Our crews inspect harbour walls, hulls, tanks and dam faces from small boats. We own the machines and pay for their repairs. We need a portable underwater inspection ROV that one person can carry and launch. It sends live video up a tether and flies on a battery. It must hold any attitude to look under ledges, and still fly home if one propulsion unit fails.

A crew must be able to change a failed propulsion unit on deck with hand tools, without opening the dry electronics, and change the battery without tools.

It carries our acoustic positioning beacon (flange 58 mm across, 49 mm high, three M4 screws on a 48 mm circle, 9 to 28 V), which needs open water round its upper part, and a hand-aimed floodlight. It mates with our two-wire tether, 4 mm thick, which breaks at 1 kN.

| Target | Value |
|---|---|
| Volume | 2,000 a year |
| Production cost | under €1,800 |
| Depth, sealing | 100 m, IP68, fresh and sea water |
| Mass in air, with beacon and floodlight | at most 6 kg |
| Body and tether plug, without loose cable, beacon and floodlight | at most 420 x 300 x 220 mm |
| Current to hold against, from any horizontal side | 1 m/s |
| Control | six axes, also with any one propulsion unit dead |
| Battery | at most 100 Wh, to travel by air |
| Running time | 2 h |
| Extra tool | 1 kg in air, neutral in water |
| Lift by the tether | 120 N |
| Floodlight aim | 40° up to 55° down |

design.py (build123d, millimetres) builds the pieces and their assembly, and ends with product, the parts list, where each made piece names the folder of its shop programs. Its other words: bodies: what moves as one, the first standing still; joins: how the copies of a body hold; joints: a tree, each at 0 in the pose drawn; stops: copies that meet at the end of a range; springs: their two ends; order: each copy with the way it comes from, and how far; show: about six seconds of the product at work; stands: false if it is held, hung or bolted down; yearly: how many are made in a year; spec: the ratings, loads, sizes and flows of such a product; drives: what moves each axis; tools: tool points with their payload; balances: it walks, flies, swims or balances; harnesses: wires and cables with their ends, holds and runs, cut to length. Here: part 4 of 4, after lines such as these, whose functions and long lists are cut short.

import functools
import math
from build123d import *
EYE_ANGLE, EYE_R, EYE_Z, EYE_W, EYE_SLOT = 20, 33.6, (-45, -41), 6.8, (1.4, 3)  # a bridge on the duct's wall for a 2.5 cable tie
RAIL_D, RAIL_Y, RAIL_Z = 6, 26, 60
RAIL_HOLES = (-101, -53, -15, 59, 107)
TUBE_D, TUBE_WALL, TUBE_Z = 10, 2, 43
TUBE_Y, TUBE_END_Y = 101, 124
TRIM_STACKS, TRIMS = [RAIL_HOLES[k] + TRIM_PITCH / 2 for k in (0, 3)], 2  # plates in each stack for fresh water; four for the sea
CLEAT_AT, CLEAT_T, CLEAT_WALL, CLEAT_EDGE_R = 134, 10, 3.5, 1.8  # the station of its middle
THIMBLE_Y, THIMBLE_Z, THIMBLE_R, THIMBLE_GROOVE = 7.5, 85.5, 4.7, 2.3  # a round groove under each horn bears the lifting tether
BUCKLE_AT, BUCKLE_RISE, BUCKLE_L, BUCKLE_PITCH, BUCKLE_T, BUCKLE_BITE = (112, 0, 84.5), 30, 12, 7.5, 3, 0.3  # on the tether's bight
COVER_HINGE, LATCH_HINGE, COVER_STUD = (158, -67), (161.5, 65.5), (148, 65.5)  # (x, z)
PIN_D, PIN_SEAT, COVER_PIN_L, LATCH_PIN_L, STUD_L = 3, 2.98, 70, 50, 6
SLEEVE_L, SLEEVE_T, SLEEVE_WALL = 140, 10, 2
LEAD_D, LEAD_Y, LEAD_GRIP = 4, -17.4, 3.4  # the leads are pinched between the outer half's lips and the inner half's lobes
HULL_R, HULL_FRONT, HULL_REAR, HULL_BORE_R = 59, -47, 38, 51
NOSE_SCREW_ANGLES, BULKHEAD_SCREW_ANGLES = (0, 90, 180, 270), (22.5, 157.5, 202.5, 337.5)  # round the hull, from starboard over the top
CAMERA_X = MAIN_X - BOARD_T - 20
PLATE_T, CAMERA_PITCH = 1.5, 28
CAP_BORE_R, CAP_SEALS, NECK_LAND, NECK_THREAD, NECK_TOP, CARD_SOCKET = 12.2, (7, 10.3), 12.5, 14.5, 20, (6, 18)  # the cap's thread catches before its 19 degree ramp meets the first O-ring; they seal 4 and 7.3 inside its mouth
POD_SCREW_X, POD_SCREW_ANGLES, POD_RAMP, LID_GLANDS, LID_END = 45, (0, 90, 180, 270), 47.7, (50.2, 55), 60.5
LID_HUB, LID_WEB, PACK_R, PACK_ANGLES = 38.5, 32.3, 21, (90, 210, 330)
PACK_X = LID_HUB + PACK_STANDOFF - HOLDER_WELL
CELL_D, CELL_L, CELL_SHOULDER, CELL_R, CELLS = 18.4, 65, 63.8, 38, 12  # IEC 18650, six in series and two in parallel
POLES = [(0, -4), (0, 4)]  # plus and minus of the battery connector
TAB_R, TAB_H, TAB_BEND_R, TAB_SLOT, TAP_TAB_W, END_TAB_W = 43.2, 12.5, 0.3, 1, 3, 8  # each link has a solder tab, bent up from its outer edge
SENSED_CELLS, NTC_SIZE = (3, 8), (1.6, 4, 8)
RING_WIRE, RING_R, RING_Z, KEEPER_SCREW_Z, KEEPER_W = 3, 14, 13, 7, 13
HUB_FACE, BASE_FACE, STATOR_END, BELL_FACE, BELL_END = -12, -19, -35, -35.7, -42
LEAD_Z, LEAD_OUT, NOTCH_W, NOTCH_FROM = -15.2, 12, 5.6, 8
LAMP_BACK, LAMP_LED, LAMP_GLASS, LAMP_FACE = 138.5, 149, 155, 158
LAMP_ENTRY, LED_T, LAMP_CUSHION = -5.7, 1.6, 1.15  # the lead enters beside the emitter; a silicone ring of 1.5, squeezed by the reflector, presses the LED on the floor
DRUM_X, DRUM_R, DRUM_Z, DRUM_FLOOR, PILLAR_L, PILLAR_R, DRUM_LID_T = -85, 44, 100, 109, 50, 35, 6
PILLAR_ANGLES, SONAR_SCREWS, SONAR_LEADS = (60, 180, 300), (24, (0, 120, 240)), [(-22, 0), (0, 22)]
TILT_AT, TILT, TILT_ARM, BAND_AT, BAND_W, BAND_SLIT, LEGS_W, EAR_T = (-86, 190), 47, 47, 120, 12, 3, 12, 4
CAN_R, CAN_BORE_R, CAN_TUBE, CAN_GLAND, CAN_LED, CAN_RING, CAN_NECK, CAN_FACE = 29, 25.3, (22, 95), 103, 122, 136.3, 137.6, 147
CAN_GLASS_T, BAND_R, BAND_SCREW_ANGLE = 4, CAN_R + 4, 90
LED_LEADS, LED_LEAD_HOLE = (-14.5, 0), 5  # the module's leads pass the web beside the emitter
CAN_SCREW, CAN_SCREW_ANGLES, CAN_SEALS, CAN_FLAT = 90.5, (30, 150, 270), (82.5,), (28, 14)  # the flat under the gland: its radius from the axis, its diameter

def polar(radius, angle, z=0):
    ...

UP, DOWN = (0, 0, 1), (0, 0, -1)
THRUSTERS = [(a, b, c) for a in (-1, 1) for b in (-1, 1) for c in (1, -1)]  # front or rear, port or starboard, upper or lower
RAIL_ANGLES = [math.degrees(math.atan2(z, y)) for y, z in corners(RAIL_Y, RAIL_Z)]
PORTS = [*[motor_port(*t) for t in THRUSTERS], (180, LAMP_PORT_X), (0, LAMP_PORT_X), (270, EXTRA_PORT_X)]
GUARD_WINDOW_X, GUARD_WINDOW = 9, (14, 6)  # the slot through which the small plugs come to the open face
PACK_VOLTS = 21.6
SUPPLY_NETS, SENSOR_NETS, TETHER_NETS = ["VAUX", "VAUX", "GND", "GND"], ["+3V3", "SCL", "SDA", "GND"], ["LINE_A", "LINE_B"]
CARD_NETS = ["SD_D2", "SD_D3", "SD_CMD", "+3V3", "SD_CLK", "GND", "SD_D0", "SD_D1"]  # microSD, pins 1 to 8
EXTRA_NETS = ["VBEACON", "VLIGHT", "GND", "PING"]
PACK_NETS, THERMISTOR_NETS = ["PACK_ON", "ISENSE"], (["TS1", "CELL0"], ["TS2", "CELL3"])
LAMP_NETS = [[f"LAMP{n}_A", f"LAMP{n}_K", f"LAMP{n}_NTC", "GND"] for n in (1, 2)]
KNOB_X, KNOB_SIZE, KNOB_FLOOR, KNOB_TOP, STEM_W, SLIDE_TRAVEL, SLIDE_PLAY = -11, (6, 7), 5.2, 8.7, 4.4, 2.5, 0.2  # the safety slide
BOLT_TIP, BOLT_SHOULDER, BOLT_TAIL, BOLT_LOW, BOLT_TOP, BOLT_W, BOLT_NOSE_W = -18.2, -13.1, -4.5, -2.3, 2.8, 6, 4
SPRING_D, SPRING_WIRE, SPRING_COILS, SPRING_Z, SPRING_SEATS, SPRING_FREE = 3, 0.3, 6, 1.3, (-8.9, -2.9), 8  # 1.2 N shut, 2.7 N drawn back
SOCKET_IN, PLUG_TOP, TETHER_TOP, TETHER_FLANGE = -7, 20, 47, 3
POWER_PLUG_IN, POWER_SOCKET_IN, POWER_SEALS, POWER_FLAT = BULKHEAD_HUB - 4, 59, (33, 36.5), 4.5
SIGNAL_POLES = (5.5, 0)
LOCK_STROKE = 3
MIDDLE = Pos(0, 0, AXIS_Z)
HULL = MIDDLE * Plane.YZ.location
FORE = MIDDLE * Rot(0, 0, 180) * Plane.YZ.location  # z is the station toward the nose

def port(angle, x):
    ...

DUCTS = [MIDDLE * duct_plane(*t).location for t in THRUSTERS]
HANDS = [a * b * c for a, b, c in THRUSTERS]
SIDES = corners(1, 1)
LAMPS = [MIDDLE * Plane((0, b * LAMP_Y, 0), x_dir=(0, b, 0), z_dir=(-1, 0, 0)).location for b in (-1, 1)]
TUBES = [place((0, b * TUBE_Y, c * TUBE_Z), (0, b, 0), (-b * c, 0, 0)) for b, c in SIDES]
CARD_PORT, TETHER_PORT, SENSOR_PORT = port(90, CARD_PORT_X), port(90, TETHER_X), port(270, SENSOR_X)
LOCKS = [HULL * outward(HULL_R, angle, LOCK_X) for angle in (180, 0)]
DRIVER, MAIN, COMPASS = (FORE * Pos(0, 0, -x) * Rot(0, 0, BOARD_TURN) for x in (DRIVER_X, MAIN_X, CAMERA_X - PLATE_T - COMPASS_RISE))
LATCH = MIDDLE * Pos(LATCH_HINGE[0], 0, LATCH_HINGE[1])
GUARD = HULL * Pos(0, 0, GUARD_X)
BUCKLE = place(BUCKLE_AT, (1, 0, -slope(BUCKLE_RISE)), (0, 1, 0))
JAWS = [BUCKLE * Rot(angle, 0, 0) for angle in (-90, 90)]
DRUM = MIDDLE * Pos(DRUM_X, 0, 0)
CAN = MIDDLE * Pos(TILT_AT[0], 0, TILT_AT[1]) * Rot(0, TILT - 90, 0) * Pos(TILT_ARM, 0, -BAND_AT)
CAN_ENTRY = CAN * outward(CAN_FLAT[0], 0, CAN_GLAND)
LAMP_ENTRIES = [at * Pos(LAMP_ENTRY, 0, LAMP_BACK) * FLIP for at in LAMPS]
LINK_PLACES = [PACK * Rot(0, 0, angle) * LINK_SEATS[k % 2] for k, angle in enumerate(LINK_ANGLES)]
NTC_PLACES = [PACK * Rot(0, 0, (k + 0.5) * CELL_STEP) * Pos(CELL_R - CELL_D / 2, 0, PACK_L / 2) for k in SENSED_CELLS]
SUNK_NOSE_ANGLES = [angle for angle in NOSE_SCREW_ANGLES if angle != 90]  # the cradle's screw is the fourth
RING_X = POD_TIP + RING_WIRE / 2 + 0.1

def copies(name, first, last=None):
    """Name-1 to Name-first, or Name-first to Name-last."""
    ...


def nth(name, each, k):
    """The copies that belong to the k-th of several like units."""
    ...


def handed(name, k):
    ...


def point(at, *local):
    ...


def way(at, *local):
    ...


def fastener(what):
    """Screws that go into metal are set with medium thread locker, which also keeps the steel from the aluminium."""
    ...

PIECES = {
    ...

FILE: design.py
    **{name: fastener(what) for what, names in {
        "TAPPING 2.9x13": ("Duct screw",), "TAPPING 2.9x9.5": ("Lamp screw",), "TAPPING 2.2x16": ("Sleeve screw",), "TAPPING 2.2x9.5": ("Latch screw",), "ISO4762 M2.5x8": ("Motor screw", "Propeller screw", "Buckle screw"), "ISO4762 M2.5x6": ("Socket screw", "Camera screw", "Neck screw", "LED screw"),
        "ISO7045 M3x6": ("Stack screw", "Compass screw"), "ISO7045 M3x10": ("Rail screw", "Saddle screw", "Trim screw"), "ISO7045 M3x12": ("Tube screw",), "ISO7045 M3x16": ("Cradle screw",), "ISO7089 M3": ("Cradle washer",), "ISO4032 M3": ("Compass nut",),
        "ISO10642 M3x6": ("Pod screw", "Light screw"), "ISO10642 M3x8": ("Nose screw", "Band screw"), "ISO10642 M3x10": ("Bulkhead screw",), "ISO10642 M4x12": ("Drum screw",), "ISO10642 M4x20": ("Post screw",),
        "ISO7380 M2.5x8": ("Bezel screw",), "ISO7380 M4x12": ("Foot screw", "Flange screw"), "ISO4762 M5x30": ("Pivot screw",), "ISO7040 M5": ("Pivot nut",), "ISO4032 M2.5": ("Buckle nut",)}.items() for name in names},
}

PROPELLERS = [f"{'front' if a < 0 else 'rear'} {'port' if b < 0 else 'starboard'} {'upper' if c > 0 else 'lower'} propeller" for a, b, c in THRUSTERS]
LOCK_NAMES = ("port lock", "starboard lock")
BODIES = {
    "hull": ["Middle hull-1"],
    **{name: [handed("Propeller", k), f"Magnet ring-{k + 1}", f"Rotor cap-{k + 1}", f"Motor shaft-{k + 1}", f"Thrust washer-{k + 1}", f"Shaft clip-{k + 1}", *nth("Propeller screw", 2, k)] for k, name in enumerate(PROPELLERS)},
    "pod": ["Pod lid-1", "Pod shell-1", "Power socket-1", "Protection board-1", "Ring keeper-1", *copies("Pod seal", 2), *copies("Pod screw", 4), *copies("Holder standoff", 3),
            *copies("Pack standoff", 6), *copies("Stack screw", 5, 8), *copies("Cell holder", 2), *copies("Cell", CELLS), *copies("Cell washer", CELLS), *copies("Cell link", 5), *copies("End link", 2),
            "Lid seal-1", "Socket nut-1", "Relief valve-1", "Valve seal-1", "Valve nut-1", *copies("Thermistor", 2)],
    "ring": ["Pull ring-1"],
    "cover": ["Pod cover-1", "Cover pin-1", *copies("Cover stud", 2)],
    "latch": ["Latch-1", "Latch spring-1"],
    "safety slide": ["Latch bolt-1", "Latch knob-1", "Latch screw-1"],
    "card cap": ["Port cap-1"],
    **{name: [f"Lock pin-{k + 1}"] for k, name in enumerate(LOCK_NAMES)},
    "floodlight": [*[f"Light {part}-1" for part in ("band", "shell", "seal", "head", "bezel", "reflector", "LED", "cushion", "glass")], *copies("LED screw", 3), "Glass seal-1", "Bezel seal-1", "Gland-3", "Band screw-1", "Pivot screw-1", "Pivot spacer-1", "Pivot nut-1", *copies("Light screw", 3)],
}

JOINS = [
    *[[bush_name, f"Motor base-{k + 1}", "press"] for k in range(8) for bush_name in nth("Bush", 2, k)],
    *[[f"{a}-{k}", f"{b}-{k}", how] for k in range(1, 9) for a, b, how in (("Stator", "Motor base", "glue"), ("Motor shaft", "Rotor cap", "press"), ("Rotor cap", "Magnet ring", "glue"))],
    *[[f"Spring pin-{k}", name, "press"] for k in range(1, 5) for name in ("Middle hull-1", f"Rail clip-{k}")],
    *[[f"Spring pin-{k + 4}", f"Rail-{k}", "press"] for k in range(1, 5)],
    *[[name, "Pod cover-1", "press"] for name in ("Cover pin-1", *copies("Cover stud", 2))],
    ["Latch pin-1", "Rear frame-1", "press"],
    *[[f"Cell link-{k + 1}", name, "weld"] for k in range(5) for name in copies("Cell", 2 * k + 1, 2 * k + 4)],  # spot welds
    *[[strip, name, "weld"] for strip, k in (("End link-1", 0), ("End link-2", 5)) for name in nth("Cell", 2, k)],
    *[[name, "Protection board-1", "solder"] for name in ("Cell link-2", "Cell link-4", *copies("End link", 2))],
    ["Card socket-1", "Port neck-1", "glue"],
    *[[f"Thermistor-{n + 1}", f"Cell-{k + 1}", "glue"] for n, k in enumerate(SENSED_CELLS)],
    ["Light band-1", "Light head-1", "clamp"],
]

AFT, AHEAD, ABEAM = [1, 0, 0], [-1, 0, 0], [0, 1, 0]
LATCH_OPEN, COVER_OPEN = 100, 100
JOINTS = [
    *[{"name": name, "type": "hinge", "on": "hull", "moves": name, "at": point(at, 0, 0, STATOR_END), "axis": way(at)} for name, at in zip(PROPELLERS, DUCTS)],
    {"name": "cover", "type": "hinge", "on": "hull", "moves": "cover", "at": point(MIDDLE, COVER_HINGE[0], 0, COVER_HINGE[1]), "axis": ABEAM, "range": [0, 211], "lifted": True, "after": {"safety slide": SLIDE_TRAVEL, "latch": LATCH_OPEN}, "holds_by": ["Latch-1", "Cover stud-1"]},
    {"name": "latch", "type": "hinge", "on": "hull", "moves": "latch", "at": point(MIDDLE, LATCH_HINGE[0], 0, LATCH_HINGE[1]), "axis": ABEAM, "range": [0, LATCH_OPEN], "after": {"safety slide": SLIDE_TRAVEL}, "holds_by": ["Latch bolt-1", "Rear frame-1"]},
    {"name": "safety slide", "type": "slide", "on": "latch", "moves": "safety slide", "at": point(LATCH, KNOB_X, 0, BOLT_TOP), "axis": AFT, "range": [0, SLIDE_TRAVEL]},
    *[{"name": name, "type": "slide", "on": "hull", "moves": name, "at": point(at, 0, 0, 0), "axis": way(at), "range": [0, LOCK_STROKE], "holds_by": [f"Lock body-{k + 1}", f"Lock pin-{k + 1}"]} for k, (name, at) in enumerate(zip(LOCK_NAMES, LOCKS))],
    {"name": "pod", "type": "slide", "on": "hull", "moves": "pod", "at": point(MIDDLE, HULL_REAR, 0, 0), "axis": AFT, "range": [0, 150], "comes_out": True,
     "after": {"safety slide": SLIDE_TRAVEL, "latch": LATCH_OPEN, "cover": COVER_OPEN, **{name: LOCK_STROKE for name in LOCK_NAMES}}, "holds_by": ["Lock pin-1", "Pod lid-1"]},
    {"name": "card cap", "type": "screw", "on": "hull", "moves": "card cap", "at": point(CARD_PORT, 0, 0, 0), "axis": list(UP), "pitch": 1, "range": [0, 2520], "comes_out": True, "holds_by": ["Cap seal-1", "Port cap-1"]},
    {"name": "ring", "type": "hinge", "on": "pod", "moves": "ring", "at": point(MIDDLE, RING_X, 0, RING_Z), "axis": [0, -1, 0], "range": [0, 180], "holds_by": "hand"},
    {"name": "floodlight tilt", "type": "hinge", "on": "hull", "moves": "floodlight", "at": point(MIDDLE, TILT_AT[0], 0, TILT_AT[1]), "axis": [0, -1, 0], "range": [0, 111], "holds_by": ["Light band-1", "Tilt fork-1"]},
]


def put(names, side=None, travel=25):
    names = [names] if isinstance(names, str) else names
    return {"put": names, **({"from": list(side), "travel": travel} if side else {})}


def stretch(name):
    """An O-ring is opened over its spigot and let into its groove."""
    return {"put": [name], "in_place": "opened"}


def round_about(names, at, angles, travel=15):
    return [put(name, way(at, polar(1, angle)), travel) for name, angle in zip(names, angles)]


def thruster_steps(k):
    n, out, back = k + 1, way(DUCTS[k]), way(DUCTS[k], *DOWN)
    return [
        {"group": f"rotor {n}", "steps": [put(f"Rotor cap-{n}"), put(f"Motor shaft-{n}", back, 36), put(f"Magnet ring-{n}", out, 35)]},
        {"group": f"motor {n}", "steps": [put(f"Motor base-{n}"), put(f"Bush-{2 * n - 1}", out, 6), put(f"Bush-{2 * n}", back, 6), put(f"Stator-{n}", back), put(f"@rotor {n}", back, 30), put(f"Thrust washer-{n}", out, 5), put(f"Shaft clip-{n}", way(DUCTS[k], -1, 0, 0), 8)]},
        {"group": f"thruster {n}", "steps": [put(handed("Duct", k)), put(f"@motor {n}", back, 45), put(nth("Motor screw", 3, k), out), put(handed("Propeller", k), back), put(nth("Propeller screw", 2, k), back)]},
    ]


def frame_steps(frame, a):
    steps = [put(frame)]
    for k in [k for k, t in enumerate(THRUSTERS) if t[0] == a]:
        steps += [{"put": [f"@thruster {k + 1}"], "path": [way(DUCTS[k], 0, 0, -20), [-70 * a, 0, 0]]}, put(nth("Duct screw", 2, k), (-a, 0, 0), 12)]
    return steps


def lamp_steps(n):
    return {"group": f"lamp {n}", "steps": [put(f"Lamp body-{n}"), put(f"Gland-{n}", AFT, 10), *[put(f"Lamp {part}-{n}", AHEAD, 15) for part in ("LED", "cushion", "reflector", "glass", "seal", "bezel")]]}


def cell_washers(ahead):
    """Those on the plus ends that look ahead (1) or aft (0)."""
    return [f"Cell washer-{k + 1}" for k in range(CELLS) if k // 2 % 2 != ahead]


def side_steps(k):
    out, back = way(TUBES[k]), way(TUBES[k], *DOWN)
    floats = [put(name, side) for name, side in zip(nth("Sleeve float", 2, k), (out, back))]
    return {"group": f"side {k + 1}", "steps": [put(f"Side tube-{k + 1}"), *floats, put(f"Sleeve outer-{k + 1}", out, 40), put(f"Sleeve inner-{k + 1}", back), put(nth("Sleeve screw", 3, k), back)]}


HEADWARD, TAILWARD = way(CAN), way(CAN, *DOWN)
ORDER = [
    *[step for k in range(8) for step in thruster_steps(k)],
    lamp_steps(1), lamp_steps(2),
    {"group": "front", "steps": [*frame_steps("Front frame-1", -1)[:1], *[step for k in (0, 1) for step in (put(f"@lamp {k + 1}", AFT), put(f"Lamp clamp-{k + 1}", AFT), put(nth("Lamp screw", 3, k), AFT, 12))], *frame_steps("Front frame-1", -1)[1:]]},
    {"group": "rear", "steps": frame_steps("Rear frame-1", 1)},
    {"group": "nose", "steps": [put("Nose-1"), put("Window-1", AHEAD), put("Window seal-1", AHEAD), put("Bezel-1", AHEAD), put(copies("Bezel screw", 4), AHEAD)]},
    {"group": "camera", "steps": [put("Camera plate-1"), put("Camera-1", AHEAD), put(copies("Camera screw", 4), AFT),
                                  put(copies("Compass standoff", 2), AHEAD), put(copies("Compass nut", 2), AFT), put("Compass board-1", AHEAD), put(copies("Compass screw", 2), AHEAD)]},
    {"group": "power plug", "steps": [put("Power plug-1"), put("Plug seal-1", AHEAD), stretch("Power seal-1"), stretch("Power seal-2")]},
    {"group": "power socket", "steps": [put("Power socket-1"), put("Lid seal-1", AFT, 30)]},
    {"group": "valve", "steps": [put("Relief valve-1"), put("Valve seal-1", AFT)]},
    {"group": "bulkhead", "steps": [put("Bulkhead-1"), put("@power plug", AFT), put("Plug nut-1", AHEAD), stretch("Bulkhead seal-2"), stretch("Bulkhead seal-1")]},
    {"group": "bolt", "steps": [put("Latch bolt-1"), put("Latch spring-1", UP, 6)]},
    {"group": "latch", "steps": [put("Latch-1"), put("@bolt", DOWN, 10), put("Latch knob-1", UP, 10), put("Latch screw-1", DOWN, 12)]},
    {"group": "pod shell", "steps": [put("Pod shell-1"), put("Pull ring-1", AFT), put("Ring keeper-1", AFT), put("Stack screw-8", AFT)]},
    {"group": "cells", "steps": [put("Cell holder-1"), put(cell_washers(1), AFT), put(copies("Cell", CELLS), AFT), put(copies("Thermistor", 2), AFT, 40), put(cell_washers(0), AFT), put(["Cell link-1", "Cell link-3", "Cell link-5"], AHEAD)]},
    {"group": "pod", "steps": [
        put("Pod lid-1"), put("@power socket", AHEAD, 35), put("Socket nut-1", AFT), put("@valve", AHEAD), put("Valve nut-1", AFT, 35),
        stretch("Pod seal-1"), stretch("Pod seal-2"), put(copies("Pack standoff", 3), AFT, 30),
        put("@cells", AFT), put(copies("Pack standoff", 4, 6), AFT, 70), put("Cell holder-2", AFT), put(copies("Holder standoff", 3), AFT), put(["Cell link-2", "Cell link-4", *copies("End link", 2)], AFT),
        put("Protection board-1", AFT), put(copies("Stack screw", 5, 7), AFT),
        put("@pod shell", AFT, 140), *round_about(copies("Pod screw", 4), HULL, POD_SCREW_ANGLES)]},
    {"group": "tether port", "steps": [put("Tether socket-1"), stretch("Socket seal-1")]},
    {"group": "card port", "steps": [put("Port neck-1"), put("Card socket-1", UP), stretch("Cap seal-1"), stretch("Cap seal-2")]},
    *[side_steps(k) for k in range(4)],
    {"group": "floodlight", "steps": [
        put("Light head-1"), put("Light band-1", TAILWARD, 50), *round_about(["Band screw-1"], CAN, [BAND_SCREW_ANGLE]),
        put("Gland-3", way(CAN_ENTRY)), *[put(name, HEADWARD, 30) for name in ("Light LED-1", copies("LED screw", 3), "Light cushion-1", "Light reflector-1", "Light glass-1", "Glass seal-1", "Bezel seal-1", "Light bezel-1")], stretch("Light seal-1")]},
    {"group": "saddle", "steps": [put("Saddle-1"), put("Post-1", UP), put(copies("Foot screw", 2), DOWN)]},
    {"group": "drum lid", "steps": [put("Drum lid-1"), put("Tilt fork-1", UP), put(copies("Drum screw", 4, 5), DOWN)]},
    put("Middle hull-1"),
    *round_about(copies("Socket", len(PORTS)), HULL, [angle for angle, _ in PORTS]),
    put("Depth sensor-1", DOWN), put("@tether port", UP), put(copies("Socket screw", 2), UP), put("Neck seal-1", UP), put("@card port", UP), put(copies("Neck screw", 4), UP), put("Port cap-1", UP),
    put("@bulkhead", AFT, 30), *round_about(copies("Bulkhead screw", 4), HULL, BULKHEAD_SCREW_ANGLES),
    put(copies("Long standoff", 4), AHEAD), put("Driver board-1", AHEAD), put(copies("Standoff", 4), AHEAD), put("Main board-1", AHEAD), put(copies("Standoff", 5, 8), AHEAD), put("@camera", AHEAD), put(copies("Stack screw", 4), AHEAD),
    stretch("Nose seal-2"), stretch("Nose seal-1"), put("@nose", AHEAD, 115), *round_about(copies("Nose screw", 3), HULL, SUNK_NOSE_ANGLES),
    *round_about(copies("Rail clip", 4), HULL, RAIL_ANGLES), put(copies("Spring pin", 4), AFT, 12), put(copies("Rail", 4), AFT, 170), *[put(f"Spring pin-{k + 5}", (0, b, 0), 12) for k, (b, _) in enumerate(SIDES)],
    put("@front", AHEAD, 80), put(copies("Rail screw", 4), AHEAD), *[step for k, (b, _) in enumerate(SIDES) for step in ({"put": [f"@side {k + 1}"], "path": [[14, 0, 0], [0, 40 * b, 0]]}, put(f"Tube screw-{k + 1}", (0, b, 0), 15))],
    put("@rear", AFT, 60), put(copies("Rail screw", 5, 8), AFT), *[put(f"Tube screw-{k + 5}", (0, b, 0), 15) for k, (b, _) in enumerate(SIDES)],
    *round_about(copies("Plug", len(PORTS)), HULL, [angle for angle, _ in PORTS]),
    put("@pod", AFT, 150), *[put([f"Lock body-{k + 1}", f"Lock pin-{k + 1}"], way(at), 12) for k, at in enumerate(LOCKS)],
    {"put": ["@latch"], "path": [[1.8, 0, 0], [0, 0, 25]]},
    put("Latch pin-1", ABEAM, LATCH_PIN_L), put("Pod cover-1", AFT, 70), put("Cover pin-1", ABEAM, COVER_PIN_L), put("Cover stud-1", (0, -1, 0), 8), put("Cover stud-2", ABEAM, 8),
    put("Saddle cradle-1", UP), put("@saddle", UP), put("Cradle washer-1", UP), put("Cradle screw-1", UP),
    *[{"put": [f"Saddle hook-{k + 1}"], "path": [[30, 0, 0], [0, 1.2 * b, -0.9], [0, 20 * b, -8]]} for k, b in enumerate((-1, 1))], put(copies("Saddle screw", 2), UP),
    put("Drum base-1", UP), put(copies("Post screw", 2), UP), put("Transducer-1", UP), put(copies("Flange screw", 3), UP),
    put(copies("Pillar", 3), UP), put("Drum float-1", UP, 55), put(copies("Pillar sleeve", 3), UP), put("Mesh guard-1", UP, 60), put("@drum lid", UP), put(copies("Drum screw", 3), UP),
    put("@floodlight", UP, 40), put("Pivot spacer-1", HEADWARD, 15), put("Pivot screw-1", (0, -1, 0), 30), put("Pivot nut-1", ABEAM),
    put("Light shell-1", TAILWARD, 55), *round_about(copies("Light screw", 3), CAN, CAN_SCREW_ANGLES), put("Tether plug-1", UP, 10),
    put("Tether buckle-2", way(JAWS[0]), 10), put("Tether buckle-1", way(JAWS[0]), 10), put("Buckle screw-1", way(JAWS[0]), 10), {"put": ["Buckle nut-1"], "path": [way(JAWS[1], 0, 0, 3), [0, -15, 0], [0, 0, 40]]},
    *[put(name, DOWN) for name in copies("Trim weight", TRIMS * len(TRIM_STACKS))], put(copies("Trim screw", 4 * len(TRIM_STACKS)), DOWN),
]

# ---- Wiring
# VBAT 21.6 V (25.2 V full), 20 A: twelve cells > the end links' tabs > 25 A fuse, shunt and main switch on the protection board > power socket and plug > XT60 on the driver board.
# Pack current: U3 on the protection board reads that shunt > ISENSE, a signal pole of the connector > ADC of the main controller, 94 mV an ampere, which scales all thrusters back at 20 A.
# Thrusters 1 to 8, 4.8 A each, measured by each drive and cut at 8.3 A: bridges U1 to U8 on the driver board > J1 to J8 > "Motor n" > socket and plug n > "Thruster n". Sensorless, no brakes.
# VAUX 21.6 V, 5 A fuse: driver board > "Board supply" > main board. From it: 5 V 1.5 A for camera and modem, 3.3 V 0.3 A for controller, sensors, compass and card.
# Lamps, 1.2 A each, dimmed from 60 C by their thermistors: drivers U6 and U7 on the main board > "Lamp feed n" > "Lamp n". Beacon and floodlight, 3 A fuse: "Extras feed" > "Beacon" > "Floodlight" > "Light leads".
#   The floodlight's module has a thermistor of its own, and folds back from 50 C to nothing at 60 C: lit in air, the head stays 35 C below where its ASA shell and bezel soften.
# On and off: 12 V from the surface on the tether pair drives 1.1 mA through two 4k7 on the main board, into the minus pole and out of PACK_ON, the other signal pole; the charger's plug does the same.
#   That lights U4 on the protection board and boots the pack, which precharges the vehicle and closes its main switch. Without it the pack opens and sleeps: every rail is off.
#   A loose pod's socket is dead: only 25 uA leaks past the switch, and a 10k bleeder holds all poles within 0.25 V. No wet film can wake it, since PACK_ON must lie below minus.
# Stop: the motor lock is on the surface controller. RUN, in "Commands", holds all eight drives in reset when it is set or the tether falls silent.
# Heat: up to 14 W leaves the boards by their CHASSIS pours and the metal standoffs, which are screwed into the wetted middle hull.
# The firmware, which limits the current, keeps that watch and holds depth and attitude, is left out
COLOURS = ("red", "yellow", "blue", "black", "white", "green", "orange", "grey")


def via(*points, signs=(1, 1, 1)):
    return [point(MIDDLE, *[sign * v for sign, v in zip(signs, p)]) for p in points]


def end(on, by, at, place, out, row=None, **more):
    return {"on": on, "by": by, "at": point(at, *place), "out": way(at, *out), **({"row": way(at, *row)} if row else {}), **more}


def header(board, ref, **more):
    return {"board": f"{board} board-1", "ref": ref, **more}


def outer_plug(n):
    return end(f"Socket-{n}", "M12 power 4", port(*PORTS[n - 1]), (0, 0, PLUG_TOP), UP, drawn=f"Plug-{n}", after="Plug-11", fitted_in_place=True, keyed="numbered, and cut to length")


def pigtail(on, at, z=SOCKET_IN, pitch=2.2):
    """The leads that a socket comes with. Their crimped ends pass its hole, and are pushed into their housing outside the hull's mouth."""
    return end(on, "lead", at, (0, 0, z), DOWN, (0, 1, 0), pitch=pitch)


def threaded(board, ref, **more):
    return header(board, ref, fitted_in_place=True, **more)


def wires(name, after, first, last, run, nets, size, amps, colours=COLOURS):
    """Single wires, pin to pin."""
    return {"name": name, "after": after, "ends": {"a": first, "b": last}, "runs": [["a", *run, "b"]],
            "wires": [[net, f"a.{k + 1}", f"b.{k + 1}", f"{size} silicone {colour}", amps] for k, (net, colour) in enumerate(zip(nets, colours))]}


def cable(name, after, first, last, run, nets, kind, amps, **holds):
    """A jacketed cable, pin to pin."""
    return {"name": name, "after": after, "ends": {"a": first, "b": last}, "holds": holds, "runs": [["a", *run, "b"]],
            "cables": [{"kind": kind, "d": LEAD_D, "from": "a", "to": "b", "cores": [[net, str(k + 1), str(k + 1), COLOURS[k], amps] for k, net in enumerate(nets)]}]}


def flat_cable(name, after, first, last, run, ways):
    return {"name": name, "after": after, "ends": {"a": first, "b": last}, "runs": [["a", *run, "b"]], "cables": [{"kind": f"FFC {ways}-way 0.5 pitch", "from": "a", "to": "b", "amps": 0.2}]}


def past_driver(lug, side):
    """Inside a board lug, between its standoff and the motor plugs, and round the driver board's edge."""
    return [point(HULL, polar(r, lug + side * turn, x)) for r, turn, x in ((35, 8, -42), (35, 11, -54), (45, 12, -68), (51.5, 15, -79), (51.5, 21, -96))]


def sleeve_grip(signs, inboard):
    """A lead's place in the slot at a sleeve's end."""
    return {"by": f"Sleeve outer-{SIDES.index(signs[1:]) + 1}", "at": via((SLEEVE_L / 2 - SLEEVE_WALL / 2, TUBE_Y - inboard, TUBE_Z + LEAD_Y), signs=signs)[0], "along": AFT, "after": "Plug-11"}


def thruster_wiring(k):
    """The lead is threaded through the duct, given its plug and pressure-tested on the bench: the thruster is a plug-in spare.
    It runs over the duct's back and outside its inlet, and is too short between duct and sleeve to reach the blades."""
    n, signs, nets = k + 1, THRUSTERS[k], [f"M{k + 1}_{phase}" for phase in "WVU"]
    station = abs(PORTS[k][1])
    run = [101, *via((103, 59, 61), (93, 62, 59), (87, 73, 52), (84, 86, 41), (79, 97, 29), signs=signs), "grip", 128 - station, *via((station + 17, 97, 26), (station + 8, 86, 31), (station + 3, 80, 46), (station, 68, 59), signs=signs)]
    return [cable(f"Thruster {n}", f"@motor {n}", end(f"Stator-{n}", "lead", DUCTS[k], (LEAD_OUT, 0, LEAD_Z), (1, 0, 0)), outer_plug(n), run, nets, "3x0.5 black PUR cable", 4.8, grip=sleeve_grip(signs, 0.5)),
            wires(f"Motor {n}", "Port cap-1", pigtail(f"Socket-{n}", port(*PORTS[k])), threaded("Driver", f"J{n}", keyed="numbered, and cut to length"), [90 if signs[0] < 0 else 120], nets, "AWG20", 4.8)]


def lamp_wiring(k):
    """The lead is tied to the outside of the lower duct, and is too short on either side of the tie to reach the propeller."""
    n, nets, signs = k + 1, LAMP_NETS[k], (-1, 2 * k - 1, -1)
    duct = THRUSTERS.index(signs)
    eye = DUCTS[duct] * Rot(0, 0, HANDS[duct] * EYE_ANGLE)
    holds = {"gland": {"by": f"Gland-{n}", "at": point(LAMP_ENTRIES[k], 0, 0, 4), "along": AFT}, "grip": sleeve_grip(signs, LEAD_D + 0.9),
             "eye": {"tie": handed("Duct", duct), "at": point(eye, EYE_R + LEAD_D / 2, 0, sum(EYE_Z) / 2), "along": way(eye, 0, 1, 0)}}
    run = [LAMP_LED - LAMP_BACK + 4, "gland", 58, "eye", 54, "grip", 73, *via((42, 99, 18), (28, 94, 5), signs=signs)]
    return [cable(f"Lamp {n}", "Plug-11", end(f"Lamp LED-{n}", "lead", LAMPS[k], (LAMP_ENTRY, 0, LAMP_LED), DOWN), outer_plug(8 + n), run, nets, "4x0.34 black PUR cable", 1.2, **holds),
            wires(f"Lamp feed {n}", "Main board-1", pigtail(f"Socket-{8 + n}", port(*PORTS[8 + k])), threaded("Main", f"J{2 + n}", keyed="on opposite sides"), [105, *past_driver(PORTS[8 + k][0], 1)], nets, "AWG26", 1.2)]


def through_window(y, x=0):
    """Out of the pack's hollow middle to the board's open face."""
    return [point(GUARD, GUARD_WINDOW_X + x, y, z) for z in (-12, 0, 7)]


def on_open_face(ref, **more):
    return header("Protection", ref, after="Stack screw-7", **more)


def pack_lead(name, k, ref, net, colour):
    """It stands up the pack's middle; its bare end comes through the board beside the tabs, and is soldered before them."""
    return wires(name, "Protection board-1", end("Power socket-1", "lead", HULL, (*POLES[k], POWER_SOCKET_IN), UP), header("Protection", ref, out=AHEAD), [100], [net], "AWG12", 20, [colour])


def in_light(side, mates):
    """One half of the floodlight's plug pair, which is mated outside the head's mouth before the shell goes on."""
    return {"by": "JST SM 2", "at": point(CAN, 9, 0, 62), "out": way(CAN, *side), "row": way(CAN, 0, 1, 0), "mates": mates, "body": "floodlight", "fitted_in_place": True}


FRONT_TAPS = {1: 50, 3: 42, 5: 60}  # link: length of its sense wire to the fan
HARNESSES = [
    *[harness for k in range(8) for harness in thruster_wiring(k)],
    *[harness for k in range(2) for harness in lamp_wiring(k)],
    wires("Tether feed", "Main board-1", pigtail("Tether socket-1", TETHER_PORT), threaded("Main", "J5"), [135, point(HULL, polar(38, 108, -22)), *past_driver(90, 1)], TETHER_NETS, "AWG26", 0.1, ("blue", "white")),
    wires("Card", "Main board-1", pigtail("Card socket-1", CARD_PORT, CARD_SOCKET[0], 1.1), threaded("Main", "J6"), [110, *past_driver(90, -1)], CARD_NETS, "AWG28", 0.1),
    wires("Sensor", "Main board-1", pigtail("Depth sensor-1", SENSOR_PORT, pitch=1.3), threaded("Main", "J7"), [100, *past_driver(270, 1)], SENSOR_NETS, "AWG28", 0.01),
    wires("Extras feed", "Main board-1", pigtail("Socket-11", port(*PORTS[10])), threaded("Main", "J8"), [135, point(HULL, polar(38, 254, -22)), *past_driver(270, -1)], EXTRA_NETS, "AWG24", 1.5, ("red", "yellow", "black", "blue")),
    wires("Board supply", "Main board-1", header("Driver", "J11"), header("Main", "J1"), [30, point(DRIVER, -52, 0, 15)], SUPPLY_NETS, "AWG24", 1.7, ("red", "red", "black", "black")),
    flat_cable("Commands", "Main board-1", header("Driver", "J10"), header("Main", "J2"), [38, point(DRIVER, 50, 0, 5), point(DRIVER, 53, 0, 14), point(DRIVER, 50.5, 0, 23.5)], 12),
    flat_cable("Camera", "Main board-1", header("Main", "J9"), end("Camera-1", "FFC 20", FORE, (0, 0, PLATE_T - CAMERA_X), DOWN, (1, 0, 0)), [60], 20),
    wires("Compass", "@camera", header("Main", "J11"), header("Compass", "J1"), [55, point(MAIN, 38, -10, 20), point(MAIN, 44, -2, 30)], SENSOR_NETS, "AWG28", 0.01),
    wires("Battery", "@bulkhead", end("Power plug-1", "lead", HULL, (0, 0, POWER_PLUG_IN), DOWN, (0, -1, 0), pitch=8), header("Driver", "J9", mm2=4), [150, *via((-2, 12, 14), (-16, -20, 12), (-28, -8, -17))], ["GND", "VBAT"], "AWG12", 20, ("black", "red")),
    wires("Pack signals", "Main board-1", end("Power plug-1", "lead", HULL, (*SIGNAL_POLES, POWER_PLUG_IN), DOWN, (0, 1, 0), pitch=2), header("Main", "J10"),
          [150, point(HULL, polar(26, -10, -2)), *past_driver(0, -1)], PACK_NETS, "AWG26", 0.01, ("green", "white")),
    {**wires("Pod signals", "Pack standoff-3", end("Power socket-1", "lead", HULL, (*SIGNAL_POLES, POWER_SOCKET_IN), UP, (0, 1, 0), pitch=2), on_open_face("J8"),
             [22, "post", 145, *through_window(-4), point(GUARD, 11, -17, 20)], PACK_NETS, "AWG26", 0.01, ("green", "white")),
     "holds": {"post": {"tie": "Pack standoff-3", "at": point(HULL, polar(PACK_R - 4.2, PACK_ANGLES[2], PACK_X - 8)), "along": AFT}}},
    *[wires(f"Thermistor {n}", "Protection board-1", end(f"Thermistor-{n}", "lead", at, (-NTC_SIZE[0] / 2, 0, 0), (-0.4, 0, -1), (0, 1, 0), pitch=1.5), on_open_face(f"J{8 + n}", keyed="alike, and may change places"),
            [110, *through_window(3 - 2 * n, 4.5 - 3 * n), point(GUARD, 12 + 5 * n, -4, 14 + 4 * n)], nets, "AWG28", 0.001, ("black", "black")) for n, at, nets in zip((1, 2), NTC_PLACES, THERMISTOR_NETS)],

    pack_lead("Pack plus", 0, "J3", "VBAT", "red"), pack_lead("Pack minus", 1, "J4", "GND", "black"),
    {"name": "Front taps", "after": "Cell link-5", "ends": {"board": on_open_face("J7"), **{f"tap{n}": end(f"Cell link-{n}", "solder", LINK_PLACES[n - 1], (TAB_R, 0, TAB_H - 2), (-1, 0, 0.3)) for n in FRONT_TAPS}},
     "holds": {"fan": {"at": point(HULL, GUARD_WINDOW_X, 5, PACK_X + 6), "along": AFT}},
     "runs": [["fan", 130, *through_window(4), point(GUARD, 24, 5, 23), "board"], *[[f"tap{n}", length, "fan"] for n, length in FRONT_TAPS.items()]],
     "wires": [[f"CELL{n}", f"board.{k + 1}", f"tap{n}.1", "AWG26 silicone white", 0.1] for k, n in enumerate(FRONT_TAPS)]},
    cable("Beacon", "Transducer-1", end("Transducer-1", "lead", DRUM, (*SONAR_LEADS[1], DRUM_FLOOR), DOWN), outer_plug(11),
          [245, *via((-84, 32, 82), (-76, 48, 52), (-62, 62, 14), (-56, 52, -38), (-30, 30, -68)), "rail", 105, *via((30, 14, -67), (38, 6, -80), (22, 0, -93))], EXTRA_NETS, "4x0.34 black PUR cable", 1.5,
          rail={"tie": "Rail-4", "at": via((0, RAIL_Y, -RAIL_Z - (RAIL_D + LEAD_D) / 2))[0], "along": AFT}),
    cable("Floodlight", "Pivot nut-1", end("Transducer-1", "lead", DRUM, (*SONAR_LEADS[0], DRUM_FLOOR), DOWN), in_light(UP, "Light leads.b"),
          [340, *via((-98, 18, 82), (-70, 44, 86), (-42, 52, 108), (-22, 56, 146), (-10, 50, 185), (4, 26, 224)), "gland", 43], EXTRA_NETS[1:3], "2x0.25 black PUR cable", 1.4,
          gland={"by": "Gland-3", "at": point(CAN_ENTRY, 0, 0, 1), "along": way(CAN_ENTRY)}),
    wires("Light leads", "Pivot nut-1", end("Light LED-1", "lead", CAN, (*LED_LEADS, CAN_LED), DOWN, (0, 1, 0), pitch=1.6), in_light(DOWN, "Floodlight.b"),
          [110, point(CAN, *LED_LEADS, 50), point(CAN, -3, 0, 36)], EXTRA_NETS[1:3], "AWG24", 1.4, ("red", "black")),
    # The strand from the plug stays slack when the bight swings right aft, which takes 221 of its length
    {**cable("Tether", "Tether buckle-1", end("Tether socket-1", "M12 2", TETHER_PORT, (0, 0, TETHER_TOP), UP, drawn="Tether plug-1"), {"by": "open", "at": via((-49, -50, 290))[0], "out": DOWN},
             [], TETHER_NETS, "2x0.25 yellow PUR cable, with aramid yarns that break at 1 kN, neutrally buoyant", 0.1,
             **{name: {"by": "Tether buckle-1", "at": point(BUCKLE, b * BUCKLE_PITCH / 2, 0, 0), "along": way(BUCKLE)} for name, b in (("inboard", 1), ("outboard", -1))}),
     "runs": [["a", 235, *via((10, 0, 112), (25, 7, 126), (47, 40, 149), (75, 64, 160), (95, 56, 148), (102, 32, 124), (97, 11, 102)), "inboard"],
              {"via": ["inboard", 78, *via((126, 7.5, 76.5), (134, 10, 73), (142, 7.5, 74.5), (145, 0, 75.5), (142, -7.5, 74.5), (134, -10, 73), (126, -7.5, 76.5)), "outboard"], "dressed": True},
              ["outboard", 280, *via((84, -14, 99), (57, -30, 117), (29, -42, 141), (-8, -46, 178), (-35, -48, 218), (-47, -50, 253)), "b"]]},
]
BURST = 1000  # degrees


def burst(*signs):
    """Turns each propeller so that it pushes along its thrust line (1) or against it (-1)."""
    return [BURST * sign * hand for sign, hand in zip(signs, HANDS)]


SHOW, turned_so_far = [{"light": True, "seconds": 0.5}], [0] * 8
for pattern in (lambda a, b, c: -a, lambda a, b, c: b, lambda a, b, c: -c, lambda a, b, c: a * b, lambda a, b, c: a * c, lambda a, b, c: b * c):  # surge, sway, heave, yaw, pitch, roll
    turned_so_far = [was + more for was, more in zip(turned_so_far, burst(*[pattern(*t) for t in THRUSTERS]))]
    SHOW.append({"move": dict(zip(PROPELLERS, turned_so_far)), "seconds": 0.8, "steady": True})
SHOW += [{"move": {"floodlight tilt": TILT}, "seconds": 0.7}, {"move": {"floodlight tilt": 0}, "seconds": 0.7}]

product = {
    "name": "Eight-thruster inspection ROV",
    "yearly": 2000,
    "pieces": PIECES,
    "bodies": BODIES,
    "joins": JOINS,
    "joints": JOINTS,
    "stops": [{"joint": "safety slide", "at": at, "between": ["Latch knob-1", "Latch-1"]} for at in (0, SLIDE_TRAVEL)],
    "springs": [{"copy": "Latch spring-1", **{side: [body, point(LATCH, x, 0, SPRING_Z)] for side, body, x in zip(("from", "to"), ("safety slide", "latch"), SPRING_SEATS)}}],
    "drives": [{"joint": name, "by": [f"Stator-{k + 1}", f"Magnet ring-{k + 1}"], "rated": 0.13, "peak": 0.22, "speed": 36000} for k, name in enumerate(PROPELLERS)],
    "tools": [{"on": "Rail-2", "at": point(MIDDLE, RAIL_HOLES[1], -RAIL_Y, -RAIL_Z), "payload_kg": 1}],  # a claw or lamp, trimmed neutral
    "balances": True,
    "stands": False,  # it hovers in water, and the extras' lead hangs below its feet
    "harnesses": HARNESSES,
    "order": ORDER,
    "show": SHOW,
    "spec": {"grams": 5300,
             "size": [380, 267, None], "volts": PACK_VOLTS, "ip": 68, "run_hours": 2,
             "loads": [{"on": "Rear frame-1", "newtons": 120, "way": list(UP), "at": point(MIDDLE, CLEAT_AT, THIMBLE_Y, THIMBLE_Z - THIMBLE_R)}]},  # lifted by its tether, at 2 g
}
